We need a robot that takes stock in libraries. It drives itself along the shelves, reads the RFID tags in the books, and has a touch screen for staff. I expect 150 a year, sold through library-equipment dealers who install and repair it themselves, so the battery must come out on site with hand tools. Aim for €7,500 to build, with no more than €40,000 for all tooling. We have a machine and sheet-metal shop with welding, painting and 3D printing, and suppliers for castings, mouldings, formed plastics, extrusions, springs, rubber, woodwork and circuit boards.

Bays have up to seven shelves 330 mm apart, with tags from 150 to 2,130 mm above the floor. It should read 13.56 MHz tags from 100 mm away, and finish one side of an aisle in four passes at most. Aisles are 900 mm clear, so don't take up more than 650 across. Parked, it should be about 1,500 tall. Aim for 60 kg, so that two people can load it into a van. It travels at 0.5 m/s, and climbs 1:12 ramps and 5 mm floor strips. It must run nine hours at an average of 100 W, from 25.6 V like our other chargers, and go back to a dock by itself.

The public will be in the aisles. At full speed it must stop within 250 mm of somebody stepping in its way. Wherever it could trap a hand or finger, either keep the ISO 13854 gap or make it stop itself. It has to take a 100 N push on the screen without falling over, 200 N on the stop button, and 150 N from somebody leaning on whatever carries an antenna. Dealers will want to hang 2 kg of extra equipment there too. The screen is a bought 13.3 inch one with VESA 100 holes.

---

### What the shelves and the public ask

Seven shelves put tags at 150, 480, 810, 1,140, 1,470, 1,800 and 2,130 mm. Four passes for seven rows means two antennas at work at once, and the upper one must rise 630 mm above the parked machine.

The mass comes to about 69 kg, or 676 N. The battery stands on the aisle side, so the centre of mass lies only an estimated 14 mm toward the shelves. The cases that size the base are:

- **Ramp, 1:12:** 676 N × sin 4.8° = 56 N.
- **Screen, 100 N square to its face:** 86.6 N × 1.376 m, less 50 N × 0.254 m, leaves 107 N·m about the shelf-side wheels.
- **Stop button, 200 N:** 191 N × 0.818 m, less 58 N × 0.376 m, leaves 134 N·m.

### Ways to reach high and stand firm

| Question | Option | At the brief's limits | Result |
|---|---|---|---|
| Reading | Fixed antenna column | 2,130 tall, against 1,500 | out |
| | One moving antenna | seven passes | out |
| | Two moving antennas | three and four rows | chosen |
| Upper reach | Mast that carries the antenna at its top | 1,020 travel leaves 100 of a 1,120 mast, but two guide blocks need 123 | out |
| | Second motor on the mast | 2.1 kg more to lift, and power leads that move | out |
| | Mast with a belt loop that doubles its travel | 515 gives 1,030 | chosen |
| Support | Swivel castors, 100 mm, 35 trail | contact may swing in to 129 from the middle, even with the base 35 deeper each side: 676 × 0.115 = 78 N·m, under 107 | out |
| | Omni wheels | contact stays at 206: 676 × 0.192 = 130 N·m | chosen |
| Skin | Injection moulded | tools for shells over 500 wide would use up the €40,000 | out |
| | Thermoformed | cheap tools, but needs draft and trimming | chosen |

### Drive wheels that keep their grip

Two 165 mm hub motors stand on the centreline, and four omni wheels carry the corners. On four fixed supports, stiffly mounted drive wheels could lose the floor in a dip. Each therefore hangs in a milled slider on two 12.7 mm rods, with 10 mm of travel each way.

Four springs of 1.0 N/mm, compressed by 34 mm, give 137 N. With 78 N of wheels and sliders, the tyres press with 215 N. A 5 mm strip asks about 111 N at a pair of omni wheels (230 N × 0.48), a friction coefficient of 0.52. Stiffer springs would grip better, but take load off the omni wheels that keep the robot upright.

| Axis | Needs | Has |
|---|---|---|
| Each wheel on the ramp | 56 N × 0.0825 m / 2 = 2.3 N·m | 5 N·m rated |
| Both wheel brakes on the ramp | 56 N | 2 × 4 N·m / 0.0825 m = 97 N |
| Lower lift, 2 kg added | 4.6 kg × 9.81 = 45 N | 191 N |
| Mast, 2 kg added | (4.5 + 2 × 5.4) kg × 9.81 = 150 N | 191 N |

### A spine with two lifts on its back

A 20 × 80 slotted aluminium profile, 1,010 long, carries the lower lift's rail and the blocks that guide the mast. A welded frame would need its rail face machined after welding. With the spine, four corner posts and two posts beside the lift slot hold the trays and shells. Cross holes in the posts set the height of trays, side rails and rear shells.

Both lifts use the same drive: a 0.64 N·m servo motor, a 5:1 reducer and a 20-tooth pulley, which gives 0.64 × 5 × 0.95 / 0.0159 m = 191 N. The lower antenna covers 113 to 883 mm and the upper one 1,110 to 2,140.

Size 15 rails suit the load. Somebody leaning with 150 N on the tip of the lower arm puts about 0.3 kN on each block (150 × 134 / 68.6), and such blocks carry several kilonewtons. The arms are 12.7 thick and pass through 18 mm slots closed by brushes.

A finger on the lower carriage meets a buffer on the mast, which stops the antenna modules about 100 mm apart. The hood keeps 25 mm from the mast's cap. Where a module comes down to 40 mm above the floor, a gap can't protect a foot, so both modules have switching soles.

### Materials and processes for 150 a year

| Pieces | Material | Process and what it asks |
|---|---|---|
| Chassis | S235, 4.76 | laser; rod seats reamed |
| Deck | 5052, 4.76 | laser; rod seats reamed |
| Wheel sliders, belt clamp blocks | 6061 | milled |
| Guide rods | shaft steel | turned spigots |
| Posts, spine, mast | 6063 profile | sawn, tapped, cross-drilled |
| Trays, rails, gusset, slot liners | 5052, 2.28 | laser and bent, one inside radius of 2.5 |
| Carriages, arms, stop finger | 6061 plate | laser, then drilled or tapped; arm ends milled |
| Screen bracket and struts | DC01 | laser, bent, zinc plated |
| Shells, skirts, hood, module covers | ABS | thermoformed; draft and open backs |
| Band front; trim | PC; PETG | thermoformed |
| Doors, seam strips | ABS | laser; strips bent hot |
| Band sides, bezel | acrylic | laser |
| Charging block, mast cap, idler guard | PETG | printed |
| Antenna posts | acetal | turned |
| Antenna, power and control boards | FR4 | etched |

Aluminium in the tower serves the mass target. Guide rails, belts, motors, wheels, sensors, computer and reader are bought.

### Power, stopping and leads

A 25.6 V, 40 Ah pack holds 1,024 Wh. Two contacts in the end of the skirt meet the dock. Laser scanners look out of both ends, and a person in their field trips a relay that sets all the brakes. Stopping takes 0.5 m/s × 0.12 s + 0.5² / (2 × 1.4) = 149 mm.

Leads rise through the deck into a lane between the front posts, and are tied to the trays' front flanges. Cable chains serve the moving modules, and slack loops serve the sprung wheels.

### Building it and opening it again

The wheel units go on the chassis first. The tower is built on its deck, lowered on to the springs and screwed down. Loaded trays drop in from above, followed by mast, crown plate, screen and skin. The modules come last.

To change the battery, a dealer takes out six screws for the lower front shell and four for the pan over the pack. Two doors in the back open with four screws each.

### Against the brief

- **Volume, 150 a year:** met by processes that need no injection or casting tools.
- **Shelves and passes:** met; all seven tag heights lie in the two ranges, in four passes. Neither antenna centres between 883 and 1,110, so other shelf spacings may read worse there.
- **Reading at 100 mm:** to be tested. The board lies 32 behind the module's nose, and its range is estimated at 195 or more.
- **Across the aisle, 650:** met, 580 from bumper to module nose, and 640 with the wider stance below. The nose's corners, 410 out and 244 along from the middle, then sweep 2 × √(410² + 244²) = 954 on the spot, so it must leave a 900 aisle to turn round.
- **Height, about 1,500:** met, 1,504.
- **Mass, 60 kg:** missed, about 69. The manual has the 9.5 kg battery taken out before loading, which leaves 59.5, plus what the wider base and rated scanners add. This stays open: at least 9 kg must come off, or the buyer must be asked whether loading it without the battery, at a little over 60, will do.
- **Speed, 0.5 m/s:** met; 58 rpm on a 165 wheel. Down a ramp it keeps to 0.4, as below.
- **Ramp:** met; 2.3 N·m a wheel against 5, and at its foot the bumper, 16 above the floor and 136 beyond the omni wheels, keeps 16 − 136 / 12 = 4.7 mm. **5 mm strips:** to be tested for grip.
- **Nine hours at 100 W, 25.6 V:** met by a new pack, 10.2 hours. Below 88% of its capacity it falls short, so the years until then must be worked out. **Docking:** to be tested.
- **Stopping in 250 mm:** 149 on the level by calculation, to be tested. Down a 1:12 ramp the brakes leave (97 − 56) N / 69 kg = 0.6 m/s², which would take at least 270 from full speed. A tilt sensor on the control board therefore holds it to 0.4 m/s there: 0.4 × 0.12 + 0.4² / (2 × 0.6) = 0.18 m, also to be tested. The scanners are not safety-rated; rated ones must replace them, and their room and price have to be worked out.
- **ISO 13854:** about 100 between modules and 25 round the mast's cap. The soles are to be tested, and so is the lift drivers' 40 N force limit. Run up to their buffers, the lifts could trap a finger in two places that this limit alone would guard: above the upper carriage, and at the top end of the lower lift's slot. The limit sensors therefore turn the lower lift back 43 mm short of its buffer and the mast 28, which keeps a finger's gap at both and still reaches 883 and 2,140.
- **100 N on the screen:** met at mid-screen; it heels about 1.5° on its springs, which leaves 121 N·m against 107. Just missed at the top edge with 2 kg on each raised lift, which leaves an estimated 113 against 115.
- **200 N on the stop button:** missed if held steadily; it overturns at about 180. The shelf-side omni wheels and the lifts must move out by 60, to 640 across: 113 + 676 × 0.06 = 154 N·m against 134, and enough for the screen too. The lifts' shift takes back at least 14.5 kg × 9.81 × 0.06 m = 8.5 N·m, and more with the spine and motors, so whether 200 N is then held must be worked out.
- **150 N on an antenna:** the lower lift's 2 N·m brake holds, 195 N against 2 × 5 / 0.0159 = 629. The mast's brake holds too, with 2 kg added: 150 + 2 × 150 = 450 N against 629, where one of 1.3 N·m would slip at about 130 N on the antenna. Whether the mast's belt holds those 450 N on 20 teeth must be checked. On a module's far end, 280 from its arm, the load also twists arm, screws and blocks with 150 × 0.28 = 42 N·m; their strength against that isn't shown yet, and must be calculated.
- **2 kg extra:** within both drives' rating, but the mast's has only 41 N left for friction, to be tested. Sag may take 3 of the 5 mm between the lower module and the door screws.
- **VESA 100 screen:** met; four M4 holes on a 100 mm square.
- **Battery with hand tools:** met, ten screws.
- **€7,500 and €40,000:** not costed, which must be done before release. Formed shells, stock profiles and one lift drive used twice serve them; two rated scanners weigh against the €7,500.

### Open points

The model that follows doesn't have the wider stance or the rated scanners yet.

- **Hold up release:** wider stance, rated scanners, the checks of the mast's belt and of the twist on the arms, the costing, and the buyer's answer on mass.

design.py (build123d, millimetres) builds the pieces and their assembly, and ends with product, the parts list, where each made piece names the folder of its shop programs. Its other words: bodies: what moves as one, the first standing still; joins: how the copies of a body hold; joints: a tree, each at 0 in the pose drawn; after: joints that move first; stops: copies that meet at the end of a range; couples: gears, screws, belts and cables; rolls: how it runs on the floor; springs: their two ends; cables: drawn only; order: each copy with the way it comes from, and how far; show: about six seconds of the product at work; along: threaded on before the wire is fixed; bends: pressed aside as the other moves; yearly: how many are made in a year; spec: the ratings, loads, sizes and flows of such a product; drives: what moves each axis; tools: tool points with their payload; unit: two parts of one bought reducer or screw. Part 1 of 5:

FILE: design.py
"""Library RFID inventory robot: a differential base, a closed tower with a touch screen, and two antenna lifts on its back.

The screen faces -x (the aisle), the antennas +x (the books), and the robot travels along y.
"""
import functools
import math

from build123d import *


# Stock
THIN, SHEET, THICK, PLATE, FLAT, BAR = 1.52, 2.28, 3.04, 4.76, 6.35, 12.7
PLASTIC, LAP_T = 3, 2
PITCH = {3: 0.5, 4: 0.7, 5: 0.8, 6: 1}
CLEAR = {3: 3.4, 4: 4.5, 5: 5.5, 6: 6.6}
CLINCH_HOLE, CLINCH_HOLE_M5, STANDOFF_HOLE, STANDOFF, SHELL_HOLE = 5.4, 6.4, 4.2, 14, 5
BEND_R = {THIN: 2, SHEET: 2.5, THICK: 4, PLATE: 5, LAP_T: 20}
GROMMET_HOLE, LEAD_SLOT, WHEEL_WAY, THREAD_DEPTH, LEAD_IN = 12.5, 24, 26, 12, 0.5
EDGE_BREAK = 0.3  # on the cut edges of large metal pieces that a hand can reach; small ones are tumbled
PANEL_HOLE, PANEL_NOTCH = 22.3, (3.2, 24.1)  # 22 mm panel controls to IEC 60947-5-1

# Levels
CHASSIS_Z, BASE_GAP, POST_LENGTH = 82, 108, 1010
CHASSIS_TOP = CHASSIS_Z + PLATE
DECK_Z = CHASSIS_TOP + BASE_GAP
DECK_TOP = DECK_Z + PLATE
CROWN_Z = DECK_TOP + POST_LENGTH
CROWN_TOP = CROWN_Z + THICK
DRIVE_TRAY_Z, WAIST_TRAY_Z, COMPUTER_TRAY_Z = 466, 712, 930

# Formed shells: the inside lies on the tool, WALL under the sizes below, and each sheet thins to its own wall
WALL, GAP, FILM, PAST, ROUTED_R = 3, 0.5, 0.08, 20, 7
LOWER_FRONT_WALL, LOWER_REAR_WALL, UPPER_FRONT_WALL, UPPER_REAR_WALL = 2.7, 2.8, 2.6, 2.45
SKIRT_WALL, TRIM_WALL, SILL_WALL, BAND_WALL, HOOD_WALL, LOWER_COVER_WALL, UPPER_COVER_WALL = 2.8, 2.6, 2.5, 2.7, 2.7, 2.1, 2.2

# Skirt, trim band and scanner slots
BASE_X, BASE_Y, BASE_R, BASE_BOW, BOW_R = 214, 313, 48, 4, 1500
SKIRT_Z, SKIRT_DRAFT, SHOULDER_R, SKIRT_FLANGE = 28, 1.5, 8, 24
TRIM_Z, TRIM_GAP = 178, 0.3
SLOT_Y, SLOT_TOP, SILL_Z, SILL_OUT, SILL_EDGE_R = 248, 81, 45, 10, 7
SILL_FLAT, SILL_EAR_Z = 172, 84
EDGE_STRIP, BUMPER_H, BUMPER_OUT, BUMPER_IN, BUMPER_LIP = (6, 6), 12, 12, 7, 8

# Body
FOOT_Z, WAIST_Z, CHEST_Z = 206, 742, 882
REAR_X, FOOT_HALF, BODY_HALF = 215, 310, 250
FRONT_R, REAR_R, SIDE_DRAFT, RIDGE_X, RIDGE_LEAN = 45, 35, 3, 56, 4.5
FOOT_X, KNEE, WAIST_X = -215, (-200, 590), -177
CHEST, CHEST_R = (-131, 940), 1460
TOP_Z, TOP_SLOPE = 1337, 28.5
LOWER_SEAM_X, UPPER_SEAM = 19, ((48, 870), (48, 1040), (40, 1160), (12, 1345))
LOWER_SCREWS, UPPER_SCREWS = ((9, 278), (9, 484), (9, 690)), ((38, 906), (31, 1097), (8, 1287))
SEAM_GAP = 0.25
LAP_LEGS, LOWER_LAP, UPPER_LAP = (24, 22), 514, 424
RECESS_X, RECESS_Z, RECESS_HALF, RECESS_FLARE, RECESS_DRAFT, RECESS_R = -118, 1136, 122, 14, 10, 18
REAR_SCREW_Z = (300, 710, 800, 1170)
LIFT_SLOT, DOOR, DOOR_LAP, DOOR_T, DOOR_SCREW = 18, (62, 180, 350, 670), (10, 22), 2, (29, 172)
VENT_Y, VENT_Z, VENT, VENT_PITCH, VENTS = -120, 1330, (120, 8), 16, 5

# Waist band
BAND_X, BAND_Z, BAND_TILT, BAND_HALF, BAND_R, BAND_END_X, BAND_LAP = -150, 812, 17, 236, 42, 186, 26
BAND_JOINT_X, DISC_D, SOUND_HOLE, BUTTON_Y = -75, 186, 50, 149
BAND_SCREW_X, BAND_SCREW_Z, SWITCH_Z, SWITCH_TAB = (-55, 125), (732, 892), 785, 38
DEPTH_CAMERA, DEPTH_CAMERA_AT = (100, 30, 25), (45, 765)
GRILLE_D, GRILLE_PITCH, GRILLE_X, GRILLE_Z, GRILLE_ROWS = 8, 12, -64, 872, (18, 17, 17, 16, 16, 15)

# Head
SCREEN_FOOT, SCREEN_TILT, SCREEN_FACE, BROW, ROOF_FOOT_X = (-110, 1276), 30, 222, (-14, 1511), 178
HOOD_HALF, HOOD_DRAFT, HOOD_R, HOOD_BEVEL = 180, 5, 8, (10, 20)
CHEEK, CHEEK_T = ((-68, 7), (185, 7), (100, 110)), 2
DISPLAY, DISPLAY_UP, BEZEL, BEZEL_T = (286, 172), 118, (304, 200), 2
MAST_CAP_X, MAST_CAP_Y, MAST_CAP_FOOT, CROWN_NOTCH_Y = (82, 176), (8, 103), 4, 5
FINGER_GAP, HAND_GAP = 25, 100  # ISO 13854

# Antenna modules
MODULE_X, MODULE_HALF, MODULE_RIM, MODULE_FACE, MODULE_NOSE = 224, 250, 15, 53, 126
NOSE_HEIGHT, NOSE_CHAMFER, MODULE_DRAFT, MODULE_R, MODULE_FLAT = 114, 29, 3, 7, 205
LOWER_MODULE_Z, LOWER_MODULE_H, UPPER_MODULE_Z, UPPER_MODULE_H = 56, 266, 1053, 402
MODULE_SCREW_X, MODULE_SCREW_Z, MODULE_TOP_SCREW = 73, 52, (28, 150)
LENS_HOLE, SOLE, SOLE_IN = 18, 16, 2

# Running gear
WHEEL_D, TYRE, TRACK, AXLE_D, AXLE_FLATS, AXLE_END = 165, 45, 360, 16, 14, 120
AXLE_Z, SPRING_TRAVEL = WHEEL_D / 2, 10
ROD_X, ROD_Y, ROD_D, ROD_THREAD = 138, 45, 12.7, 20  # ground shafting, 1/2 in
ROD_SEAT, SPIGOT_PLAY, SPIGOT_L, ROD_WASHER = 9, 0.03, 4, (15, 5.3, 2)
SLIDER_T, SLIDER_EAR, SLIDER_STEM, CAP_SCREW_Y, RING_T = 28, 55, 20, 14, 3
AXLE_CAP_T = 9.53  # 3/8 in plate: the cap bears on the axle alone, and bridges to its two screws
EAR_Z = CHASSIS_TOP + RING_T + SPRING_TRAVEL
BUSH_D, BUSH_L, BUSH_PLAY, BUSH_RING = 22.225, 60.3, 0.025, (27, 1.2)  # double-wide linear ball bushing, 1/2 in
SPRING_D, SPRING_WIRE, SPRING_COILS, SPRING_FREE = 27, 1.8, 6.5, 73  # no more preload than the tyres need to grip, since it lifts the frame off its omni wheels
SPRING_Z = EAR_Z + SLIDER_EAR + BUSH_RING[1]
OMNI_X, OMNI_Y, OMNI_D, OMNI_ROW, OMNI_ROLLERS, OMNI_ROLLER, OMNI_PIN = (-199, 206), 195, 100, 5.25, 5, (14, 34), 4
OMNI_COLLAR, OMNI_BRACKET_W, OMNI_SCREW, OMNI_STUD, ARCH_GAP = 15, 48, (43, 15), 8, 4
ARCH_Y = OMNI_Y - OMNI_D / 2 - ARCH_GAP
PILLAR_AT, WHEEL_WAYS, WHEEL_LOOP_X = (172, 240), [(-101, -40), (-55, 0)], 101
BATTERY, BATTERY_X, BATTERY_Z = (60, 418, 286), -164, 211  # on the aisle's side, where it balances the lifts
STRAP_LIP, STRAP_SCREWS, STRAP_GAP, PAD_T = 14, (16, 36), 4, 6
SCANNER_Y, SCANNER_D, SCANNER_BODY, SCANNER_HOLES = 274, 54, 62, 25.5
DROP_AT, DROP_TURN, DROP_DIP, DROP_BODY, DROP_EARS, DROP_SOCKET = (162, 270), 35, 30, (20, 30, 14), 16, (8, 10)
SONAR_X, SONAR_Z, SENSOR_WAY = 100, 62, (-66, 212)
LINER_HALF, LINER_FLANGE, LINER_SCREW, SILL_SCREW = 165, 22, (140, 235), (155, 262)
SKIRT_SCREWS = ((-197, 60), (197, 60), (-90, 292), (90, 292))
DOCK_HALF, DOCK_Z, DOCK_FACE_Y, DOCK_SCREW, INSERT_HOLE = 62, (132, 172), 317, (36, 277), 5
CONTACT, CONTACT_X, CONTACT_Z, CONTACT_SCREWS, CONTACT_SLEEVE = (70, 10), -24, (142, 162), 24, 6
INLET_X, INLET_WELL = 38, (42, 34, 16)

# Tower frame: 20 series profile with 6 mm slots
CELL, SLOT_DEPTH, END_THREAD, DATUM_HOLE = 20, 6.6, 15, {4: 4.2, 5: 5.2}
SPINE_X, FRONT_POST_X, REAR_POST_X, POST_Y, SLOT_POST_OFF = 65, -100, 172, 200, 24
SPINE_FRONT, SPINE_BACK, SPINE_HALF = SPINE_X - CELL / 2, SPINE_X + CELL / 2, 2 * CELL
SPINE_BORES = (-30, -10, 10, 30)
TRAY_FRONT, TRAY_FLANGE, TRAY_SCREW_DROP = FRONT_POST_X + CELL / 2, 24, 14
TAB_W, SHELL_TAB, CROWN_TAB, BAND_TAB, TIE_Y = 40, (-31, 7), (-51, 19), (28, 9), (70, 110, 150)
SIDE_RAIL_WEB, SIDE_RAIL_SCREW = 13, 29
GUSSET_X, GUSSET_SCREW_Z, GUSSET_FOOT = -8, (222, 256), ((12, -20), (12, 20))
SHELL_FOOT, SHELL_WEB, CONSOLE_SCREW_Z = (-79, -35), 12.5, (772, 836)
SCREEN_UNIT, VESA, SCREEN_LEG_X, SCREEN_BRACKET_SCREWS = (312, 198, 32), 100, -68, ((-40, -45), (-40, 45))
STRUT_X, STRUT_SCREW_X, STRUT_W = 30, 44, 24
HOOD_SCREW_X, HOOD_RAIL_X, HOOD_RAIL_W = (-40, 115), (-72, 145), 34
FAN_AT, FAN, FAN_T, FAN_HOLES = (20, -130), 80, 25, 35.75

# Lifts: size 15 profile rails and 15 mm HTD 5M belts on 20-tooth pulleys
LOWER_TRAVEL, MAST_TRAVEL, OVERRUN = 810, 540, 3
LOWER_TURN, MAST_TURN = 770, 515  # where the upper limit sensors turn the lifts back, which keeps a finger's gap over each
LOWER_BELT, MAST_BELT, DOUBLING_BELT = 1945, 1500, 2100
LIFT_Y, BELT_Y, BELT_W, BELT_T, BELT_PITCH, TEETH, REDUCTION = 30, 65, 15, 1.7, 5, 20, 5
PULLEY_R, PULLEY_W, PULLEY_FLANGE = 15.35, 20, (38, 1.5)
RAIL, RAIL_PITCH, RAIL_END, RAIL_GRIP, BUFFER = 15, 60, 15, 9.7, (14, 9)
BUFFER_SPACER = (7, 4.3, 6)  # stands in a rail's end counterbore and seats the buffer's sleeve, so that one screw clamps buffer and rail
BUFFER_SEAT = RAIL_GRIP + BUFFER_SPACER[2]
BLOCK_W, BLOCK_L, BLOCK_H, BLOCK_HOLES, BLOCK_THREAD, GUIDE_SINK = 34, 61.4, 28, 13, 5, 0.8
LOWER_RAIL_Z, LOWER_RAIL_N, GUIDE_RAIL_Z, GUIDE_RAIL_N, UPPER_RAIL_Z, UPPER_RAIL_N = 220, 16, 367, 14, 680, 12
MAST_Z, MAST_LENGTH = 300, 1120
LOWER_PLATE_X = SPINE_BACK + BLOCK_H
MAST_X = SPINE_BACK + FLAT + BLOCK_H + CELL
UPPER_PLATE_X = MAST_X + CELL + BLOCK_H
IDLER_SCREWS, BEARING, BEARING_PRESS, SEAT_LEAD_IN = 24, (8, 16, 5), 0.01, 0.3
SLEEVE_SEAT, SLEEVE_L, SLEEVE_STEP, SLEEVE_FOOT, SLEEVE_BORE = 7.99, 20.1, (10.5, 1.5), 18, 5.2
GUARD_R, GUARD_WALL, GUARD_Z, GUARD_SCREW = 20.5, 2.5, (10, 44.5), (20, -24)
BELT_X, DOUBLER_X = SPINE_X, MAST_X - CELL / 2
MOTOR_Z, FOOT_IDLER_Z = 240, 385
LOWER_SPAN, MAST_SPAN, DOUBLING_SPAN = ((length - TEETH * BELT_PITCH) / 2 for length in (LOWER_BELT, MAST_BELT, DOUBLING_BELT))
MOTOR_PLATE_Y, MOTOR_FOOT_SCREW, REDUCER_PILOT, REDUCER_PCD, REDUCER_L, MOTOR_HOLES = 83, (42, 109), 40, 52, 64, 23.57
CLAMP_W, CLAMP_H, CLAMP_HOLES, CLAMP_GROOVE, CLAMP_PLATE_T = 34, 30, 12.5, BELT_W + 0.6, 5
SHORT_CLAMP, LONG_CLAMP = LOWER_PLATE_X - BELT_X - PULLEY_R, UPPER_PLATE_X - DOUBLER_X - PULLEY_R
MAST_CLAMP_Z, MAST_BRACKET_SCREWS, GUIDE_SCREWS = 325, (-12, 12), (-67, 0, 67)
ARM_H, ARM_HOLES, ARM_LEAD, LOWER_ARM_Z, UPPER_ARM_Z, UPPER_ARM_X, UPPER_ARM_SCREWS = 60, 20, 39, 262, 1230, 207, (-60, 0, 60)
ARM_THREAD, FLANGE_SCREW_Y, TOOLING_HOLE = 13, 105, CLEAR[6]
DOWEL, DOWEL_L, DOWEL_PRESS, DOWEL_PLAY, DOWEL_Y, DOWEL_UP = 5, 10, 0.02, 0.1, 20, 72
STOP_FINGER_Y, STOP_FINGER_Z, STOP_FINGER_SCREWS = (-72, 18), (353, 375), (-62, -18)
CHAIN_Y, CHAIN_OFF, CHAIN_EAR, LOWER_CHAIN_Z, UPPER_CHAIN_Z = 92, 12, 18, (350, 745), (700, 1180)
LIMIT, LIMIT_TAIL, LIMIT_HEAD, LIMIT_GRIP, LIMIT_GAP, VANE = (28, 12, 7), 8, 14, 4.3, 2, (7, 19)
ANTENNA, ANTENNA_X, ANTENNA_POST_Y, CAMERA_HOLES = (430, 96), 92, 110, 13

# Electrics: size, place, number of sockets
UNITS = {
    "Converter": ((70, 110, 32), (-60, -112, DECK_TOP), 8),
    "Wheel driver": ((97, 150, 32), (-18, 0, DRIVE_TRAY_Z + SHEET), 10),
    "Lift driver": ((110, 76, 34), (-14, 138, DRIVE_TRAY_Z + SHEET), 6),
    "Safety relay": ((100, 140, 60), (-15, 88, WAIST_TRAY_Z + SHEET), 15),
    "Computer": ((48, 128, 112), (-50, -122, COMPUTER_TRAY_Z + SHEET), 10),
    "RFID reader": ((80, 140, 42), (0, 18, COMPUTER_TRAY_Z + SHEET), 4),
    "Router": ((80, 100, 26), (0, 142, COMPUTER_TRAY_Z + SHEET), 5),
}
UNIT_HOLE_IN, SOCKET_OUT, SOCKET_Z, CONVERTER_EAR, PORT_PITCH = 12, 6, 14, (7, 3), 24
BOARD_T, BOARD_HOLE_IN = 1.6, 5
POWER_BOARD, POWER_BOARD_AT, CONTROL_BOARD, CONTROL_BOARD_AT = (120, 150), (-69, 112), (80, 120), (-22, -70)
POWER_PORTS = {"battery": (-48, -16), "dock": (-48, -48), "inlet": (38, -64), "switch": (-19, -1), "release": (20, -50), "converter": (-48, 16),
               "wheels": (48, -16), "lower lift": (48, 16), "upper lift": (48, 48), "stop": (-16, 66), "charge": (-38, 66)}
CONTROL_PORTS = {"supply": (-33, -44), "host": (-33, -28), "can": (-33, -11), "near sensors": (-33, 7), "far sensors": (-33, 25), "charge": (-33, 43),
                 "limit 1": (33, -42), "limit 2": (33, -26), "limit 3": (33, -10), "limit 4": (33, 6), "button": (33, 22), "stop": (33, 38), "speaker": (0, 53)}


def tan(angle):
    return math.tan(math.radians(angle))


def sin(angle):
    return math.sin(math.radians(angle))


def cos(angle):
    return math.cos(math.radians(angle))


def span(x, y, z):
    """A box between two values on each axis."""
    return Solid.make_box(abs(x[1] - x[0]), abs(y[1] - y[0]), abs(z[1] - z[0]), Plane((min(x), min(y), min(z))))


def near(shapes, *points):
    """The vertex or edge nearest to each point."""
    return [shapes.sort_by_distance(point)[0] for point in points]


def facing(point, way, across=None):
    """A place whose z points along way."""
    return Plane(point, x_dir=across, z_dir=way).location


def both(x, y):
    """A point and its three mirror images."""
    return [(a * x, b * y) for b in (-1, 1) for a in (-1, 1)]


def tapped(d, depth):
    """A blind thread from z = 0 down, with the drilled hole under it."""
    core, end = (d - PITCH[d]) / 2, depth + 3 * PITCH[d]
    with BuildPart() as hole:
        with BuildSketch(Plane.XZ):
            Polygon((0, 0), (0, -end - core * tan(31)), (core, -end), (core, -depth), (d / 2, -depth), (d / 2, 0), align=None)
        revolve(axis=Axis.Z)
    return hole.part


def bent(*points, t=SHEET):
    """The section of a bent strip: one face follows the points, and the metal lies to their left."""
    points = [Vector(p) for p in points]
    ways = [(b - a).normalized() for a, b in zip(points, points[1:])]
    lefts = [Vector(-w.Y, w.X) for w in ways]
    far = [p + (a + b) * (t / (1 + a.dot(b))) for p, a, b in zip(points, lefts[:1] + lefts, lefts + lefts[-1:])]
    with BuildSketch() as section:
        Polygon(*points, *far[::-1], align=None)
        for k, (a, b) in enumerate(zip(ways, ways[1:]), 1):
            inside, outside = (far[k], points[k]) if a.cross(b).Z > 0 else (points[k], far[k])
            fillet(near(section.vertices(), inside), BEND_R[t])
            fillet(near(section.vertices(), outside), BEND_R[t] + t)
    return section.sketch


UP, DOWN, FRONT, BACK = (0, 0, 1), (0, 0, -1), (-1, 0, 0), (1, 0, 0)
ON_FLOOR = (Align.CENTER, Align.CENTER, Align.MIN)
HANGING = (Align.CENTER, Align.CENTER, Align.MAX)
SIDE_LEAN = math.degrees(math.atan((FOOT_HALF - BODY_HALF) / (WAIST_Z - FOOT_Z)))
TOP_PLANE = Plane((0, 0, TOP_Z), x_dir=(cos(TOP_SLOPE), 0, sin(TOP_SLOPE)), z_dir=(-sin(TOP_SLOPE), 0, cos(TOP_SLOPE)))
HOOD_PLANE = TOP_PLANE.offset(GAP)
BAND_PLANE = Plane((BAND_X, 0, BAND_Z), x_dir=(0, -1, 0), z_dir=(-cos(BAND_TILT), 0, sin(BAND_TILT)))
SCREEN_PLANE = Plane((SCREEN_FOOT[0] + DISPLAY_UP * sin(SCREEN_TILT), 0, SCREEN_FOOT[1] + DISPLAY_UP * cos(SCREEN_TILT)), x_dir=(0, -1, 0), z_dir=(-cos(SCREEN_TILT), 0, sin(SCREEN_TILT)))
FAR = 400  # past every face of the body, across it


def side_plane(lower, end, inset):
    """The +y side of a front (end -1) or rear shell: it is drafted away from the seam."""
    draft = end * tan(SIDE_DRAFT)
    point, rise = ((LOWER_SEAM_X, BODY_HALF, WAIST_Z), tan(SIDE_LEAN)) if lower else ((RIDGE_X, BODY_HALF, CHEST_Z), draft * tan(RIDGE_LEAN))
    return Plane(point, z_dir=(draft, 1, rise)).offset(-inset)


def side_y(x, z):
    """Half the width over the frame's tabs, which lie inside the seam strips."""
    return side_plane(z < WAIST_Z, -1, WALL + LAP_T).intersect(Axis((x, 0, z), (0, 1, 0))).Y


def on_tab(x, z, side):
    """A place on a tab of the frame, facing out."""
    way = side_plane(z < WAIST_Z, -1, WALL).z_dir
    return facing((x, side * side_y(x, z), z), (way.X, side * way.Y, way.Z))


def on_side(x, z, side):
    """The place over it on the inside of a front shell."""
    return on_tab(x, z, side) * Pos(0, 0, LAP_T)


def on_ridge(screws, side):
    """Where the insides of a front and a rear shell meet, midway between a seam's end screws; it faces out, and its x points to the rear."""
    front, rear = (side_plane(screws[0][1] < WAIST_Z, end, WALL) for end in (-1, 1))
    ridge, middle = front.intersect(rear), (on_side(*screws[0], 1).position + on_side(*screws[-1], 1).position) / 2
    point = ridge.position + ridge.direction * (middle - ridge.position).dot(ridge.direction)
    return facing(*[(v.X, side * v.Y, v.Z) for v in (point, rear.z_dir + front.z_dir, rear.z_dir - front.z_dir)])


def under_screw(x, z, side=1):
    """The place on the floor under a shell screw; its y points out of the shell."""
    return Pos(x, side * side_y(x, z)) * Rot(0, 0, 90 - side * (90 - SIDE_DRAFT))


def shell_at(x, z, level):
    """Where the tab's face lies at another level, as seen from that place."""
    return (side_y(x, level) - side_y(x, z)) * cos(SIDE_DRAFT), level


def rail_holes(first, count, taken):
    return [first + k * RAIL_PITCH for k in range(count + 1) if k in taken]


def block_centres(first, count, travel, at_top=False):
    """Two blocks, as far apart as lets them run a little past their travel between the buffers on a rail's end holes."""
    end = BUFFER[0] / 2 + OVERRUN + BLOCK_L / 2
    low = first + end + travel * at_top
    return low, low + count * RAIL_PITCH - 2 * end - travel


LOWER_BLOCKS = block_centres(LOWER_RAIL_Z, LOWER_RAIL_N, LOWER_TRAVEL)
GUIDE_BLOCKS = block_centres(GUIDE_RAIL_Z, GUIDE_RAIL_N, MAST_TRAVEL, at_top=True)
UPPER_BLOCKS = block_centres(UPPER_RAIL_Z, UPPER_RAIL_N, MAST_TRAVEL)
LOWER_MID, GUIDE_MID, UPPER_MID = (sum(blocks) / 2 for blocks in (LOWER_BLOCKS, GUIDE_BLOCKS, UPPER_BLOCKS))


def block_holes(y, blocks):
    return [(y + a, z + b) for z in blocks for a, b in both(BLOCK_HOLES, BLOCK_HOLES)]


def unit_holes(name, side=1):
    (long, wide, _), (x, y, _), _ = UNITS[name]
    return [(x + k * (long / 2 - UNIT_HOLE_IN), side * y + k * (wide / 2 - UNIT_HOLE_IN)) for k in (-1, 1)]


def board_holes(size, at=(0, 0)):
    return [(at[0] + x, at[1] + y) for x, y in both(size[0] / 2 - BOARD_HOLE_IN, size[1] / 2 - BOARD_HOLE_IN)]


CONVERTER_SCREWS = [(UNITS["Converter"][1][0], UNITS["Converter"][1][1] + side * (UNITS["Converter"][0][1] / 2 + CONVERTER_EAR[0])) for side in (-1, 1)]
POSTS = [(x, side * POST_Y) for x in (FRONT_POST_X, REAR_POST_X) for side in (-1, 1)]
SLOT_POSTS = [(REAR_POST_X, side * SLOT_POST_OFF - LIFT_Y) for side in (-1, 1)]  # they hold the rear shells on both sides of the lower lift's slot
UPRIGHT_BORES = POSTS + SLOT_POSTS + [(SPINE_X, y) for y in SPINE_BORES]
LOWER_LEAD = UPPER_MODULE_Z - SOLE - LOWER_MODULE_Z - LOWER_MODULE_H - HAND_GAP  # how far the lower lift may run ahead of the mast
STOP_BUFFER_AT = (MAST_X - CELL / 2, STOP_FINGER_Z[1] + LOWER_LEAD + BUFFER[0] / 2)
BATTERY_TOP = BATTERY_Z + BATTERY[2] + STRAP_GAP
STRAP_SCREW_Z = [level + way * up for level, way in ((BATTERY_Z, 1), (BATTERY_TOP, -1)) for up in STRAP_SCREWS]
GUIDE_DOWELS = [(DOWEL_Y, GUIDE_MID + side * DOWEL_UP) for side in (-1, 1)]
RISER_HOLES = [(DEPTH_CAMERA_AT[0] + x, side * (BAND_HALF - 19)) for side in (-1, 1) for x in (-22, 22)]


# ---------------------------------------------------------------- skin: the outer bodies that the shells are cut from


def base_plan(inset, longer=0):
    """The base from above: straight front and back, bowed ends, round corners."""
    x, y = BASE_X - inset, BASE_Y + longer - inset / cos(BASE_BOW)
    corner = y - x * tan(BASE_BOW)
    with BuildSketch() as plan:
        Polygon((-x, -corner), (0, -y), (x, -corner), (x, corner), (0, y), (-x, corner), align=None)
        fillet(plan.vertices().filter_by(lambda v: abs(v.X) < 1), BOW_R - inset)
        fillet(plan.vertices().filter_by(lambda v: abs(v.X) > x - 1), BASE_R - inset)
    return plan.sketch


@functools.cache
def base_body(inset, top, bottom):
    """The drafted block under the skirt and its trim, with a round shoulder."""
    with BuildPart() as body:
        for z in (bottom, top):
            with BuildSketch(Plane.XY.offset(z)):
                add(base_plan(inset + (z - DECK_TOP) * tan(SKIRT_DRAFT)))
        loft(ruled=True)
        fillet(body.faces().sort_by(Axis.Z)[-1].edges(), SHOULDER_R - inset)
    return body.part


@functools.cache
def sill_body(inset, bottom, back):
    """The lip under a scanner slot, which sweeps up at both corners."""
    edge = BASE_X + SILL_OUT
    with BuildPart() as body:
        for z in (bottom, SLOT_TOP + 10):
            with BuildSketch(Plane.XY.offset(z)):
                add(base_plan(inset - SILL_OUT / 2 + (z - SKIRT_Z) * tan(SIDE_DRAFT), SILL_OUT / 2))
        loft(ruled=True)
        with BuildSketch(Plane.XZ) as section:
            with BuildLine():
                for side in (-1, 1):
                    TangentArc((side * SILL_FLAT, SILL_Z), (side * edge, SILL_EAR_Z), tangent=(side, 0))
                Line((-SILL_FLAT, SILL_Z), (SILL_FLAT, SILL_Z))
                Polyline((-edge, SILL_EAR_Z), (-edge - 20, SILL_EAR_Z), (-edge - 20, -FAR), (edge + 20, -FAR), (edge + 20, SILL_EAR_Z), (edge, SILL_EAR_Z))
            make_face()
            if inset:
                offset(amount=-inset, kind=Kind.INTERSECTION)
        extrude(amount=-FAR, mode=Mode.INTERSECT)
        split(bisect_by=Plane.XZ.offset(-back), keep=Keep.BOTTOM)
        rim = [e for e in body.edges() if e.bounding_box().min.Z > SILL_Z - inset - 1 and e.bounding_box().max.Y > back + 1 and e.bounding_box().size.X + (abs(e.center().X) > SILL_FLAT + 1) > 0.5]
        fillet(rim, SILL_EDGE_R - inset)
    return body.part


def between_sides(body, lower, end, inset, seam):
    """A block cut to the two sides of a shell, a little past its seam, with the corners at that end rounded."""
    side = side_plane(lower, end, inset)
    with BuildPart() as shaped:
        add(body)
        for sign in (-1, 1):
            split(bisect_by=Plane((side.origin.X, sign * side.origin.Y, side.origin.Z), z_dir=(side.z_dir.X, sign * side.z_dir.Y, side.z_dir.Z)), keep=Keep.BOTTOM)
        split(bisect_by=Plane((seam - end * 40, 0, 0), z_dir=(end, 0, 0)))
        fillet(corners(shaped, end), (FRONT_R if end < 0 else REAR_R) - inset)
    return shaped.part


def corners(body, x):
    """The upright edges where the front (x < 0) or the back meets the sides."""
    return [e for e in body.edges() if e.center().X * x > abs(x) * 110 + (x > 0) * 90 and e.bounding_box().size.Z > 20 and abs(e.center().Y) > 200 and e.bounding_box().size.Y < 100]


@functools.cache
def lower_body(end, inset, past=0):
    """Foot to waist: the sides lean in, and the front rolls back into the band."""
    rake = Vector(KNEE[0] - FOOT_X, KNEE[1] - FOOT_Z).normalized()
    with BuildPart() as body:
        with BuildSketch(Plane.XZ):
            with BuildLine():
                roll = TangentArc(KNEE, (WAIST_X, WAIST_Z), tangent=rake)
                top, foot = roll @ 1 + (roll % 1) * 60, Vector(FOOT_X, FOOT_Z) - rake * 60
                Polyline(roll @ 1, top, (REAR_X, top.Y), (REAR_X, foot.Y), foot, KNEE)
            make_face()
            if inset:
                offset(amount=-inset, kind=Kind.INTERSECTION)
        extrude(amount=FAR, both=True)
    return between_sides(body.part, True, end, inset, LOWER_SEAM_X) & span((-FAR, FAR), (-FAR, FAR), (FOOT_Z - past, WAIST_Z + past))


UPPER_LOW, UPPER_HIGH = WAIST_Z + 2 * GAP, 1460


@functools.cache
def upper_back_body(inset, past=0):
    return between_sides(span((-FAR, REAR_X - inset), (-FAR, FAR), (UPPER_LOW - past, UPPER_HIGH + past)), False, 1, inset, UPPER_SEAM[-1][0])


@functools.cache
def upper_front_body(inset, past=0):
    """Band to shoulder: a hollow front that leans out at the top, with the recess under the screen."""
    deep, high = 80, TOP_Z + 20 + past
    with BuildPart() as block:
        add(span((-FAR, REAR_X), (-FAR, FAR), (CHEST_Z - past, high)))
        with Locations((CHEST[0] - CHEST_R, 0, CHEST[1])):
            Cylinder(CHEST_R + inset, 2 * FAR, rotation=(90, 0, 180), mode=Mode.SUBTRACT)
    with BuildPart() as body:
        add(between_sides(block.part, False, -1, inset, UPPER_SEAM[0][0]))
        flare = RECESS_HALF + (TOP_Z - RECESS_Z) * tan(RECESS_FLARE)
        with BuildPart(mode=Mode.SUBTRACT) as recess:
            with BuildSketch(Plane.YZ.offset(RECESS_X + inset)) as floor:
                Polygon((-RECESS_HALF, RECESS_Z), (RECESS_HALF, RECESS_Z), (flare, TOP_Z), (flare, high + 50), (-flare, high + 50), (-flare, TOP_Z), align=None)
                fillet(floor.vertices(), RECESS_R)
                if inset:
                    offset(amount=inset * tan(45 - RECESS_DRAFT / 2))
            extrude(amount=-2 * deep, taper=-RECESS_DRAFT)
            fillet(recess.faces().sort_by(Axis.X)[-1].edges(), 5 + inset)
        front = max((f for f in body.faces() if f.geom_type == GeomType.CYLINDER and f.center().X < 0), key=lambda f: f.area)
        fillet([e for e in front.edges() if abs(e.center().Y) < flare + 30 and RECESS_Z - 30 < e.center().Z < high - 1], 8 - inset)
    return body.part


@functools.cache
def band_body(inset, past=0, back=BAND_JOINT_X):
    """The sloping front of the waist band, with its two wings."""
    low, high = WAIST_Z - BAND_LAP - past, CHEST_Z + BAND_LAP + past
    half = BAND_HALF + WALL + GAP - inset
    with BuildPart() as body:
        with BuildSketch(Plane.XY.offset(low)):
            Polygon((0, half - BAND_JOINT_X * tan(SIDE_DRAFT)), (-FAR, half - (FAR + BAND_JOINT_X) * tan(SIDE_DRAFT)), (-FAR, (FAR + BAND_JOINT_X) * tan(SIDE_DRAFT) - half), (0, BAND_JOINT_X * tan(SIDE_DRAFT) - half), align=None)
        extrude(amount=high - low)
        split(bisect_by=BAND_PLANE.offset(-inset), keep=Keep.BOTTOM)
        fillet(corners(body, -1), BAND_R - inset)
        split(bisect_by=Plane.YZ.offset(back), keep=Keep.BOTTOM)
    return body.part


def on_hood(x, z):
    """A point of the side view, along and above the hood's flange."""
    point = HOOD_PLANE.to_local_coords(Vector(x, 0, z))
    return Vector(point.X, point.Z)


def hood_bevel(foot, top, side):
    """The plane of the bevel between the screen's face and a cheek of the hood."""
    def on_cheek(point, inward=0):
        return Vector(point.X, side * (HOOD_HALF - point.Y * tan(HOOD_DRAFT) - inward), point.Y)

    up = (top - foot).normalized()
    a, b, c = on_cheek(foot, HOOD_BEVEL[0]), on_cheek(top, HOOD_BEVEL[0]), on_cheek(foot + Vector(up.Y, -up.X) * HOOD_BEVEL[1])
    return Plane(a, z_dir=(b - a).cross(c - a) * side)


@functools.cache
def hood_body(inset):
    """The wedge that carries the screen, with its brow and a bevel down each side of the screen, on a slab whose top is the flange."""
    foot, top = on_hood(*SCREEN_FOOT), on_hood(SCREEN_FOOT[0] + SCREEN_FACE * sin(SCREEN_TILT), SCREEN_FOOT[1] + SCREEN_FACE * cos(SCREEN_TILT))
    brow, heel = on_hood(*BROW), Vector(ROOF_FOOT_X / cos(TOP_SLOPE), 0)
    level, half = WALL - inset, HOOD_HALF - inset / cos(HOOD_DRAFT)
    with BuildPart() as body:
        with BuildSketch(Plane.XZ) as side:
            Polygon(foot + (foot - top) * 0.3, heel + (heel - brow) * 0.2, brow, top, align=None)
            fillet(near(side.vertices(), brow), HOOD_R + 1)
            fillet(near(side.vertices(), top), HOOD_R)
            if inset:
                offset(amount=-inset, kind=Kind.INTERSECTION)
        extrude(amount=FAR, both=True)
        with BuildSketch(Plane.YZ):
            Polygon((-half - 15 * tan(HOOD_DRAFT), -15), (half + 15 * tan(HOOD_DRAFT), -15), (half - FAR * tan(HOOD_DRAFT), FAR), (FAR * tan(HOOD_DRAFT) - half, FAR), align=None)
        extrude(amount=FAR, both=True, mode=Mode.INTERSECT)
        for sign in (-1, 1):
            split(bisect_by=hood_bevel(foot, top, sign).offset(-inset), keep=Keep.BOTTOM)
        fillet([e for e in body.edges() if e.bounding_box().size.Y < 100 and e.bounding_box().max.Z > 0], HOOD_R - inset)
        add(span((-FAR, FAR), (-FAR, FAR), (-20, level)))
        fillet(body.faces().filter_by(Plane.XY).sort_by(SortBy.AREA)[-2].inner_wires()[0].edges(), 3 + inset)
    return body.part


@functools.cache
def module_body(height, inset, back=MODULE_RIM):
    """An antenna module's cover: a flat column, with a chamfered nose at its foot."""
    def rise(x):
        return (x - MODULE_RIM) * tan(MODULE_DRAFT)

    start, shoulder = MODULE_RIM - 30, MODULE_NOSE - NOSE_CHAMFER
    half = MODULE_HALF - inset / cos(MODULE_DRAFT)
    with BuildPart() as body:
        with BuildSketch(Plane.XZ) as side:
            Polygon((start, rise(start)), (shoulder, rise(shoulder)), (MODULE_NOSE, rise(shoulder) + NOSE_CHAMFER), (MODULE_NOSE, NOSE_HEIGHT - rise(shoulder) - NOSE_CHAMFER),
                    (shoulder, NOSE_HEIGHT - rise(shoulder)), (MODULE_FACE, NOSE_HEIGHT - rise(MODULE_FACE)), (MODULE_FACE, height - rise(MODULE_FACE)), (start, height - rise(start)), align=None)
            fillet(side.vertices().filter_by(lambda v: v.X > MODULE_RIM), MODULE_R + 1)
            if inset:
                offset(amount=-inset, kind=Kind.INTERSECTION)
        extrude(amount=FAR, both=True)
        with BuildSketch():
            Polygon((start + 10, rise(start + 10) - half), (FAR, rise(FAR) - half), (FAR, half - rise(FAR)), (start + 10, half - rise(start + 10)), align=None)
        extrude(amount=2 * FAR, both=True, mode=Mode.INTERSECT)
        fillet([e for e in body.edges() if e.bounding_box().size.Y < 100 and e.center().X > start + 11], MODULE_R - inset)
        split(bisect_by=Plane.YZ.offset(back), keep=Keep.TOP)
    return body.part


# ---------------------------------------------------------------- shells and covers


def ahead_of_seam(shift):
    """All that lies in front of the upper seam."""
    with BuildPart() as room:
        with BuildSketch(Plane.XZ):
            Polygon((-FAR, 0), (UPPER_SEAM[0][0] + shift, 0), *[(x + shift, z) for x, z in UPPER_SEAM[1:]], (UPPER_SEAM[-1][0] + shift, 4 * FAR), (-FAR, 4 * FAR), align=None)
        extrude(amount=FAR, both=True)
    return room.part


def disc_notch():
    """The speaker disc's outline as seen from the front, with its gap."""
    with BuildPart() as notch:
        with BuildSketch(Plane.YZ.offset(RECESS_X + 10)):
            with Locations((0, BAND_Z)):
                Circle(DISC_D / 2)
        extrude(amount=-FAR / 2)
    return notch.part


def lift_slots():
    """Where the two antenna arms pass through the back: y, bottom, top."""
    return (-LIFT_Y, FOOT_Z - PAST, LOWER_ARM_Z + ARM_H / 2 + LOWER_TRAVEL + 20), (LIFT_Y, UPPER_ARM_Z - ARM_H / 2 - 12, 4 * FAR)


REAR_SCREWS = [(y, z) for z in REAR_SCREW_Z for _, y in sorted(POSTS[2:] + SLOT_POSTS)]
DOORS = [(side * (DOOR[0] + DOOR[1]) / 2, (DOOR[2] + DOOR[3]) / 2) for side in (-1, 1)]
DOOR_SCREWS = [(y + a, z + b) for y, z in DOORS for a, b in both(*DOOR_SCREW)]


def rear_cuts():
    with BuildSketch() as cuts:
        for y, low, high in lift_slots():
            with Locations((y, (low + high) / 2)):
                SlotOverall(high - low, LIFT_SLOT, rotation=90)
        with Locations(DOORS):
            RectangleRounded(DOOR[1] - DOOR[0], DOOR[3] - DOOR[2], 10)
        with Locations([(VENT_Y, VENT_Z + k * VENT_PITCH) for k in range(VENTS)]):
            SlotOverall(*VENT)
        with Locations(REAR_SCREWS + DOOR_SCREWS):
            Circle(SHELL_HOLE / 2)
    return cuts.sketch


def make_lower_front_shell():
    with BuildPart() as shell:
        add(lower_body(-1, WALL - LOWER_FRONT_WALL))
        add(lower_body(-1, WALL, PAST), mode=Mode.SUBTRACT)
        split(bisect_by=Plane.YZ.offset(LOWER_SEAM_X - SEAM_GAP), keep=Keep.BOTTOM)
        add(disc_notch(), mode=Mode.SUBTRACT)
        with Locations([on_side(x, z, side) for x, z in LOWER_SCREWS for side in (-1, 1)]):
            Hole(SHELL_HOLE / 2, 6)
    return shell.part


def lower_rear_shell(side):
    """The lift's slot parts the lower back in two."""
    with BuildPart() as shell:
        add(lower_body(1, WALL - LOWER_REAR_WALL))
        add(lower_body(1, WALL, PAST), mode=Mode.SUBTRACT)
        split(bisect_by=Plane.YZ.offset(LOWER_SEAM_X + SEAM_GAP), keep=Keep.TOP)
        with BuildSketch(Plane.YZ.offset(REAR_X)):
            add(rear_cuts())  # door openings and screws
        extrude(amount=10, both=True, mode=Mode.SUBTRACT)
        split(bisect_by=Plane((0, -LIFT_Y, 0), z_dir=(0, side, 0)), keep=Keep.TOP)
    return shell.part


def make_near_rear_shell():
    return lower_rear_shell(-1)


def make_far_rear_shell():
    return lower_rear_shell(1)


def make_upper_front_shell():
    with BuildPart() as shell:
        add(upper_front_body(WALL - UPPER_FRONT_WALL))
        add(upper_front_body(WALL, PAST), mode=Mode.SUBTRACT)
        split(bisect_by=TOP_PLANE, keep=Keep.BOTTOM)
        add(ahead_of_seam(-SEAM_GAP), mode=Mode.INTERSECT)
        add(disc_notch(), mode=Mode.SUBTRACT)
        with Locations([on_side(x, z, side) for x, z in UPPER_SCREWS for side in (-1, 1)]):
            Hole(SHELL_HOLE / 2, 6)
    return shell.part


def make_upper_rear_shell():
    with BuildPart() as shell:
        add(upper_back_body(WALL - UPPER_REAR_WALL))
        add(upper_back_body(WALL, PAST), mode=Mode.SUBTRACT)
        split(bisect_by=TOP_PLANE, keep=Keep.BOTTOM)
        split(bisect_by=Plane.XY.offset(TOP_Z + (REAR_X - WALL) * tan(TOP_SLOPE)), keep=Keep.BOTTOM)
        add(ahead_of_seam(SEAM_GAP), mode=Mode.SUBTRACT)
        with BuildSketch(Plane.XZ) as window:
            Polygon((-FAR, 0), (BAND_END_X, 0), (BAND_END_X, CHEST_Z), (-FAR, CHEST_Z), align=None)
            fillet(near(window.vertices(), (BAND_END_X, CHEST_Z)), ROUTED_R)
        extrude(amount=FAR, both=True, mode=Mode.SUBTRACT)
        with BuildSketch(Plane.YZ.offset(REAR_X)):
            add(rear_cuts())  # lift slots, vents and screws
        extrude(amount=10, both=True, mode=Mode.SUBTRACT)
    return shell.part


def seam_strip(screws, length):
    """Cemented inside a rear shell's edge, it laps under the front shell, whose screws clamp both to the frame; turned over, it fits the other side."""
    (front, rear), holes = LAP_LEGS, [(on_ridge(screws, 1).inverse() * on_side(x, z, 1)).position for x, z in screws]
    with BuildPart() as strip:
        with BuildSketch(Plane.XZ):
            add(bent((rear, -rear * tan(SIDE_DRAFT)), (0, 0), (-front, -front * tan(SIDE_DRAFT)), t=LAP_T))
        extrude(amount=length / 2, both=True)
        with Locations([Pos(hole) * Rot(0, -SIDE_DRAFT, 0) for hole in holes]):
            Hole(SHELL_HOLE / 2, 4)
    return strip.part


def make_lower_seam_strip():
    return seam_strip(LOWER_SCREWS, LOWER_LAP)


def make_upper_seam_strip():
    return seam_strip(UPPER_SCREWS, UPPER_LAP)


def make_service_door():
    """Lies on the back beside the lift, with air inlets."""
    with BuildPart() as door:
        with BuildSketch():
            RectangleRounded(DOOR[1] - DOOR[0] + 2 * DOOR_LAP[0], DOOR[3] - DOOR[2] + 2 * DOOR_LAP[1], 6)
            with Locations(both(*DOOR_SCREW)):
                Circle(SHELL_HOLE / 2, mode=Mode.SUBTRACT)
            with GridLocations(1, VENT_PITCH, 1, 7):
                SlotOverall(80, 5, mode=Mode.SUBTRACT)
        extrude(amount=DOOR_T)
    return door.part


def skirt_opening():
    with BuildSketch() as opening:
        RectangleRounded(2 * (BASE_X - SKIRT_FLANGE), 2 * (BASE_Y - SKIRT_FLANGE - 6), BASE_R - 10)
    return opening.sketch


def dock_window():
    """For the charging block."""
    with BuildSketch(Plane.XZ.offset(-BASE_Y)) as window:
        with Locations((0, sum(DOCK_Z) / 2)):
            RectangleRounded(2 * DOCK_HALF + 6, DOCK_Z[1] - DOCK_Z[0] + 4, 4)
    return window.sketch


def wheel_arch(side):
    """Toward the shelves the omni wheels stand flush with the skirt."""
    top = OMNI_D + ARCH_GAP
    with BuildSketch(Plane.YZ.offset(side * BASE_X)) as arch:
        Polygon((ARCH_Y, SKIRT_Z - 8), (SLOT_Y, SKIRT_Z - 8), (SLOT_Y, top), (ARCH_Y, top), align=None)
        fillet(arch.vertices().group_by(Axis.Y)[-1], 30)
    return arch.sketch


def make_skirt(dock=False):
    """One end of the skirt, open at the scanner slot; its top flange lies on the deck."""
    with BuildPart() as skirt:
        add(base_body(WALL - SKIRT_WALL, DECK_TOP + SKIRT_WALL, SKIRT_Z))
        add(base_body(WALL, DECK_TOP, SKIRT_Z - PAST), mode=Mode.SUBTRACT)
        split(bisect_by=Plane.XZ.offset(-GAP), keep=Keep.BOTTOM)
        add(span((-FAR, FAR), (SLOT_Y, FAR), (0, SLOT_TOP)), mode=Mode.SUBTRACT)
        with BuildSketch(Plane.XY.offset(DECK_TOP)):
            add(skirt_opening())
            with Locations(SKIRT_SCREWS):
                Circle(SHELL_HOLE / 2)
        extrude(amount=2 * WALL, both=True, mode=Mode.SUBTRACT)
        extrude(wheel_arch(1 if dock else -1), amount=15, both=True, mode=Mode.SUBTRACT)
        if dock:
            extrude(dock_window(), amount=15, both=True, mode=Mode.SUBTRACT)
    return skirt.part


def make_dock_skirt():
    return make_skirt(dock=True)


TRIM_INSET, TRIM_TOP = WALL - SKIRT_WALL - TRIM_GAP, DECK_TOP + SKIRT_WALL


def make_trim_band():
    """The glossy band between skirt and body, a cap over the skirt's shoulder."""
    with BuildPart() as trim:
        add(base_body(TRIM_INSET - TRIM_WALL, TRIM_TOP + TRIM_WALL, TRIM_Z))
        add(base_body(TRIM_INSET, TRIM_TOP, TRIM_Z - PAST), mode=Mode.SUBTRACT)
        split(bisect_by=Plane.XZ.offset(-GAP), keep=Keep.BOTTOM)
        with BuildSketch(Plane.XY.offset(TRIM_TOP)):
            add(skirt_opening())
            with Locations(SKIRT_SCREWS):
                Circle(SHELL_HOLE / 2)
        extrude(amount=2 * WALL, both=True, mode=Mode.SUBTRACT)
    return trim.part


def make_scanner_sill():
    with BuildPart() as sill:
        add(sill_body(WALL - SILL_WALL, SKIRT_Z, SLOT_Y + 1))
        add(sill_body(WALL, SKIRT_Z - PAST, SLOT_Y - PAST), mode=Mode.SUBTRACT)
        with Locations([(side * SILL_SCREW[0], SILL_SCREW[1], SILL_Z) for side in (-1, 1)]):
            Hole(SHELL_HOLE / 2, 6)
    return sill.part


def edge_strip(end):
    """Black rubber under the skirt's rim, from its seam to this y."""
    with BuildPart() as strip:
        with BuildSketch():
            with Locations((0, (end + GAP) / 2)):
                Rectangle(EDGE_STRIP[0], end - GAP)
        extrude(amount=EDGE_STRIP[1])
    return strip.part


def make_edge_strip():
    return edge_strip(SLOT_Y)


def make_short_edge_strip():
    return edge_strip(ARCH_Y)


def band_holes():
    with BuildSketch(BAND_PLANE) as holes:
        with Locations((-BUTTON_Y, 0), (BUTTON_Y, 0)):
            Circle(PANEL_HOLE / 2)
        Circle(SOUND_HOLE / 2)
    return holes.sketch


def make_band_front():
    with BuildPart() as band:
        add(band_body(WALL - BAND_WALL))
        add(band_body(WALL, PAST, BAND_JOINT_X + PAST), mode=Mode.SUBTRACT)
        extrude(band_holes(), amount=6, both=True, mode=Mode.SUBTRACT)
    return band.part


BAND_SIDE_X, BAND_SIDE_Z = (BAND_JOINT_X - 5, BAND_END_X - 4), (BAND_SCREW_Z[0] - 9, BAND_SCREW_Z[1] + 9)


def make_band_side():
    """Tinted side of the band: a perforated field above, the depth camera's window below."""
    with BuildPart() as side:
        with BuildSketch():
            with Locations((sum(BAND_SIDE_X) / 2, sum(BAND_SIDE_Z) / 2 - BAND_Z)):
                RectangleRounded(BAND_SIDE_X[1] - BAND_SIDE_X[0], BAND_SIDE_Z[1] - BAND_SIDE_Z[0], 3)
            with Locations((DEPTH_CAMERA_AT[0], DEPTH_CAMERA_AT[1] - BAND_Z)):
                RectangleRounded(DEPTH_CAMERA[0] + 2, DEPTH_CAMERA[1] + 2, 7, mode=Mode.SUBTRACT)
            with Locations([(GRILLE_X + (k + row % 2 / 2) * GRILLE_PITCH, GRILLE_Z - BAND_Z - row * GRILLE_PITCH * sin(60)) for row, count in enumerate(GRILLE_ROWS) for k in range(count)]):
                Circle(GRILLE_D / 2, mode=Mode.SUBTRACT)
            with Locations([(x, z - BAND_Z) for x in BAND_SCREW_X for z in BAND_SCREW_Z]):
                Circle(SHELL_HOLE / 2, mode=Mode.SUBTRACT)  # behind the shells
        extrude(amount=PLASTIC)
    return side.part


def keyed_hole():
    """A panel hole whose notch keeps a rotary switch from turning."""
    with BuildSketch() as hole:
        Circle(PANEL_HOLE / 2)
        Rectangle(PANEL_NOTCH[0], PANEL_NOTCH[1] - PANEL_HOLE / 2, align=(Align.CENTER, Align.MIN))
    return hole.sketch


def make_switch_panel():
    """The far side of the band, with the main switch and the brake release at hand height, well over the dock."""
    with BuildPart() as panel:
        add(make_band_side())
        with BuildSketch():
            with Locations([(x, SWITCH_Z - BAND_Z) for x in BAND_SCREW_X]):
                add(keyed_hole())
        extrude(amount=PLASTIC, mode=Mode.SUBTRACT)
    return panel.part

def make_speaker_disc():
    with BuildPart() as disc:
        with BuildSketch():
            Circle(DISC_D / 2 - 2)
            for radius, count in ((7, 6), (14, 12), (21, 18)):
                with PolarLocations(radius, count):
                    Circle(1.5, mode=Mode.SUBTRACT)  # sound holes
        extrude(amount=PLASTIC)
    return disc.part


def along_hood(x):
    """How far up the hood's flange a place of this x lies."""
    return x / cos(TOP_SLOPE)


HEEL = Vector(ROOF_FOOT_X, 0, TOP_Z + ROOF_FOOT_X * tan(TOP_SLOPE))
ROOF_WAY = (HEEL - Vector(BROW[0], 0, BROW[1])).normalized()
ROOF_PLANE = Plane(HEEL, x_dir=ROOF_WAY, z_dir=(-ROOF_WAY.Z, 0, ROOF_WAY.X))


def on_roof(x, y=0):
    return HEEL + ROOF_WAY * ((x - HEEL.X) / ROOF_WAY.X) + Vector(0, y)


def hood_outline():
    """The hood's flange follows the top of the shells round the recess, and keeps a finger's gap from the mast's cap."""
    front, back, notch = along_hood(-166), along_hood(REAR_X - 1), along_hood(RECESS_X + 1)
    recess = RECESS_HALF + 38
    corner = BODY_HALF - 10.5
    opening = HOOD_PLANE.to_local_coords(on_roof(MAST_CAP_X[0] - FINGER_GAP - WALL)).X
    right, left = MAST_CAP_Y[0] - FINGER_GAP, MAST_CAP_Y[1] + FINGER_GAP
    side = [(notch, recess - 7), (front, recess), (front, corner), (along_hood(LOWER_SEAM_X), BODY_HALF), (back, corner)]
    with BuildSketch() as outline:
        Polygon(*[(x, -y) for x, y in side], (back, right), (opening, right), (opening, left), (back, left), *side[::-1], align=None)
        for sign in (-1, 1):
            fillet(near(outline.vertices(), (front, sign * corner)), FRONT_R + 2)
            fillet(near(outline.vertices(), (back, sign * corner)), REAR_R + 2)
            fillet(near(outline.vertices(), *[(x, sign * y) for x, y in side[:2]]), 9)
        fillet(near(outline.vertices(), (opening, right), (opening, left)), 9)
    return outline.sketch


HOOD_SCREEN = HOOD_PLANE.location.inverse() * SCREEN_PLANE.location


def screen_window():
    with BuildSketch(Plane(HOOD_SCREEN)) as window:
        RectangleRounded(DISPLAY[0] + 6, DISPLAY[1] + 6, 5)
    return window.sketch


def make_hood():
    with BuildPart() as hood:
        add(hood_body(WALL - HOOD_WALL))
        add(hood_body(WALL), mode=Mode.SUBTRACT)
        with BuildSketch():
            add(hood_outline())
            with Locations([(along_hood(x), side * POST_Y) for x in HOOD_SCREW_X for side in (-1, 1)]):
                Circle(SHELL_HOLE / 2, mode=Mode.SUBTRACT)
        extrude(amount=FAR, mode=Mode.INTERSECT)
        extrude(screen_window(), amount=5, both=True, mode=Mode.SUBTRACT)
    return hood.part


def make_cheek_panel():
    """A glossy plate on each cheek of the hood."""
    with BuildPart() as panel:
        with BuildSketch() as face:
            Polygon(*CHEEK, align=None)
            fillet(face.vertices(), 2)
        extrude(amount=CHEEK_T)
    return panel.part


def make_bezel():
    with BuildPart() as bezel:
        with BuildSketch():
            with Locations((0, -2)):
                RectangleRounded(*BEZEL, 6)
            RectangleRounded(*DISPLAY, 2, mode=Mode.SUBTRACT)
        extrude(amount=BEZEL_T)
    return bezel.part


def module_screws(height):
    """On the inside of a module's cover, facing out: one screw in each end of the nose, and two in the top."""
    def inside(x):
        return (x - MODULE_RIM) * tan(MODULE_DRAFT) + WALL / cos(MODULE_DRAFT)

    x, y = MODULE_TOP_SCREW
    return [*[facing((MODULE_SCREW_X, side * (MODULE_HALF - inside(MODULE_SCREW_X)), MODULE_SCREW_Z), (sin(MODULE_DRAFT), side * cos(MODULE_DRAFT), 0)) for side in (-1, 1)],
            *[facing((x, side * y, height - inside(x)), (sin(MODULE_DRAFT), 0, cos(MODULE_DRAFT))) for side in (-1, 1)]]


def module_cover(height, wall):
    with BuildPart() as cover:
        add(module_body(height, WALL - wall))
        add(module_body(height, WALL, MODULE_RIM - 10), mode=Mode.SUBTRACT)
        with Locations(module_screws(height)):
            Hole(SHELL_HOLE / 2, 6)
        with Locations(facing((MODULE_NOSE, 0, NOSE_HEIGHT / 2), BACK)):
            Hole(LENS_HOLE / 2, 6)
    return cover.part


def make_lower_module_cover():
    return module_cover(LOWER_MODULE_H, LOWER_COVER_WALL)


def make_upper_module_cover():
    return module_cover(UPPER_MODULE_H, UPPER_COVER_WALL)


def module_back(height, arm_y, arm_z):
    """The module's aluminium back: it carries the antenna and screens it from the robot."""
    edge, low, high = MODULE_HALF - WALL / cos(MODULE_DRAFT), 11, height - 11
    top = height - WALL / cos(MODULE_DRAFT) + MODULE_RIM * tan(MODULE_DRAFT)
    ear = MODULE_SCREW_X + 12
    tip, wing = (ear, edge - (ear - MODULE_RIM) * tan(MODULE_DRAFT)), Vector(MODULE_RIM, edge - MODULE_FLAT)
    lip = MODULE_TOP_SCREW[0] + 10
    with BuildPart() as back:
        with BuildSketch(Plane.XY.offset(low - 3)):
            add(bent(tip, (MODULE_RIM, edge), (0, MODULE_FLAT), (0, -MODULE_FLAT), (MODULE_RIM, -edge), (tip[0], -tip[1]), t=THIN))
        extrude(amount=high - low + 6)
        for side in (-1, 1):
            with BuildSketch(Plane((0.88 * wing.X, side * (MODULE_FLAT + 0.88 * wing.Y), MODULE_SCREW_Z), x_dir=UP, z_dir=(wing.X, side * wing.Y, 0))):
                Rectangle(2 * FAR, FAR / 2)
                Rectangle(TAB_W, FAR / 2, mode=Mode.SUBTRACT)
            extrude(amount=ear, mode=Mode.SUBTRACT)  # leaves the wing, and an ear for the cover's screw
        with BuildSketch(Plane.XZ):
            add(bent((lip, top - lip * tan(MODULE_DRAFT)), (0, top), (0, WALL + 1), (MODULE_RIM + 3, WALL + 1), t=THIN))
        extrude(amount=MODULE_FLAT - 6, both=True)
        with Locations(module_screws(height)):
            Hole(CLINCH_HOLE / 2, 3)
        with BuildSketch(Plane.YZ):
            with Locations([(arm_y, arm_z + z) for z in (-ARM_HOLES, ARM_HOLES)]):
                Circle(CLEAR[5] / 2)
            with Locations((arm_y, arm_z + ARM_LEAD)):
                SlotOverall(LEAD_SLOT, GROMMET_HOLE)  # passes a USB plug
            with Locations([(side * ANTENNA_POST_Y, NOSE_HEIGHT / 2) for side in (-1, 1)] + [(arm_y + y, arm_z + z) for y, z in both(FLANGE_SCREW_Y, ARM_HOLES)]):
                Circle(CLEAR[4] / 2)
        extrude(amount=3, both=True, mode=Mode.SUBTRACT)
    return back.part


def make_lower_module_back():
    return module_back(LOWER_MODULE_H, -LIFT_Y, LOWER_ARM_Z - LOWER_MODULE_Z)


def make_upper_module_back():
    return module_back(UPPER_MODULE_H, LIFT_Y, UPPER_ARM_Z - UPPER_MODULE_Z)


# ---------------------------------------------------------------- base, all

OMNI_AT = [(x, end * OMNI_Y) for end in (-1, 1) for x in OMNI_X]
OMNI_SCREWS = [(x - math.copysign(OMNI_SCREW[0], x), y + side * OMNI_SCREW[1]) for x, y in OMNI_AT for side in (-1, 1)]
RODS, PILLARS = sorted(both(ROD_X, ROD_Y)), both(*PILLAR_AT)
SCANNER_SCREWS = [(k * SCANNER_HOLES * end, end * (SCANNER_Y + k * SCANNER_HOLES)) for end in (-1, 1) for k in (-1, 1)]
MOTOR_FEET = [(BELT_X + x, y) for x, y in both(*MOTOR_FOOT_SCREW)]
SHELL_BRACKETS = [under_screw(*LOWER_SCREWS[0], side) for side in (-1, 1)]
SHELL_FEET = [tuple((bracket * Pos(0, y)).position)[:2] for bracket in SHELL_BRACKETS for y in SHELL_FOOT]
DROP_SENSORS = [Pos(x, y, CHASSIS_Z) * Rot(0, 0, 180 * (y < 0) - math.copysign(DROP_TURN, x * y)) for x, y in both(*DROP_AT)]
DROP_SCREWS = [tuple((sensor * Pos(side * DROP_EARS, 0)).position)[:2] for sensor in DROP_SENSORS for side in (-1, 1)]
SENSOR_WAYS = [(SENSOR_WAY[0], end * SENSOR_WAY[1]) for end in (-1, 1)]
DOCK_HOLES = [(side * DOCK_SCREW[0], DOCK_SCREW[1]) for side in (-1, 1)]
ALL_SKIRT_SCREWS = [(end * x, end * y) for end in (-1, 1) for x, y in SKIRT_SCREWS]
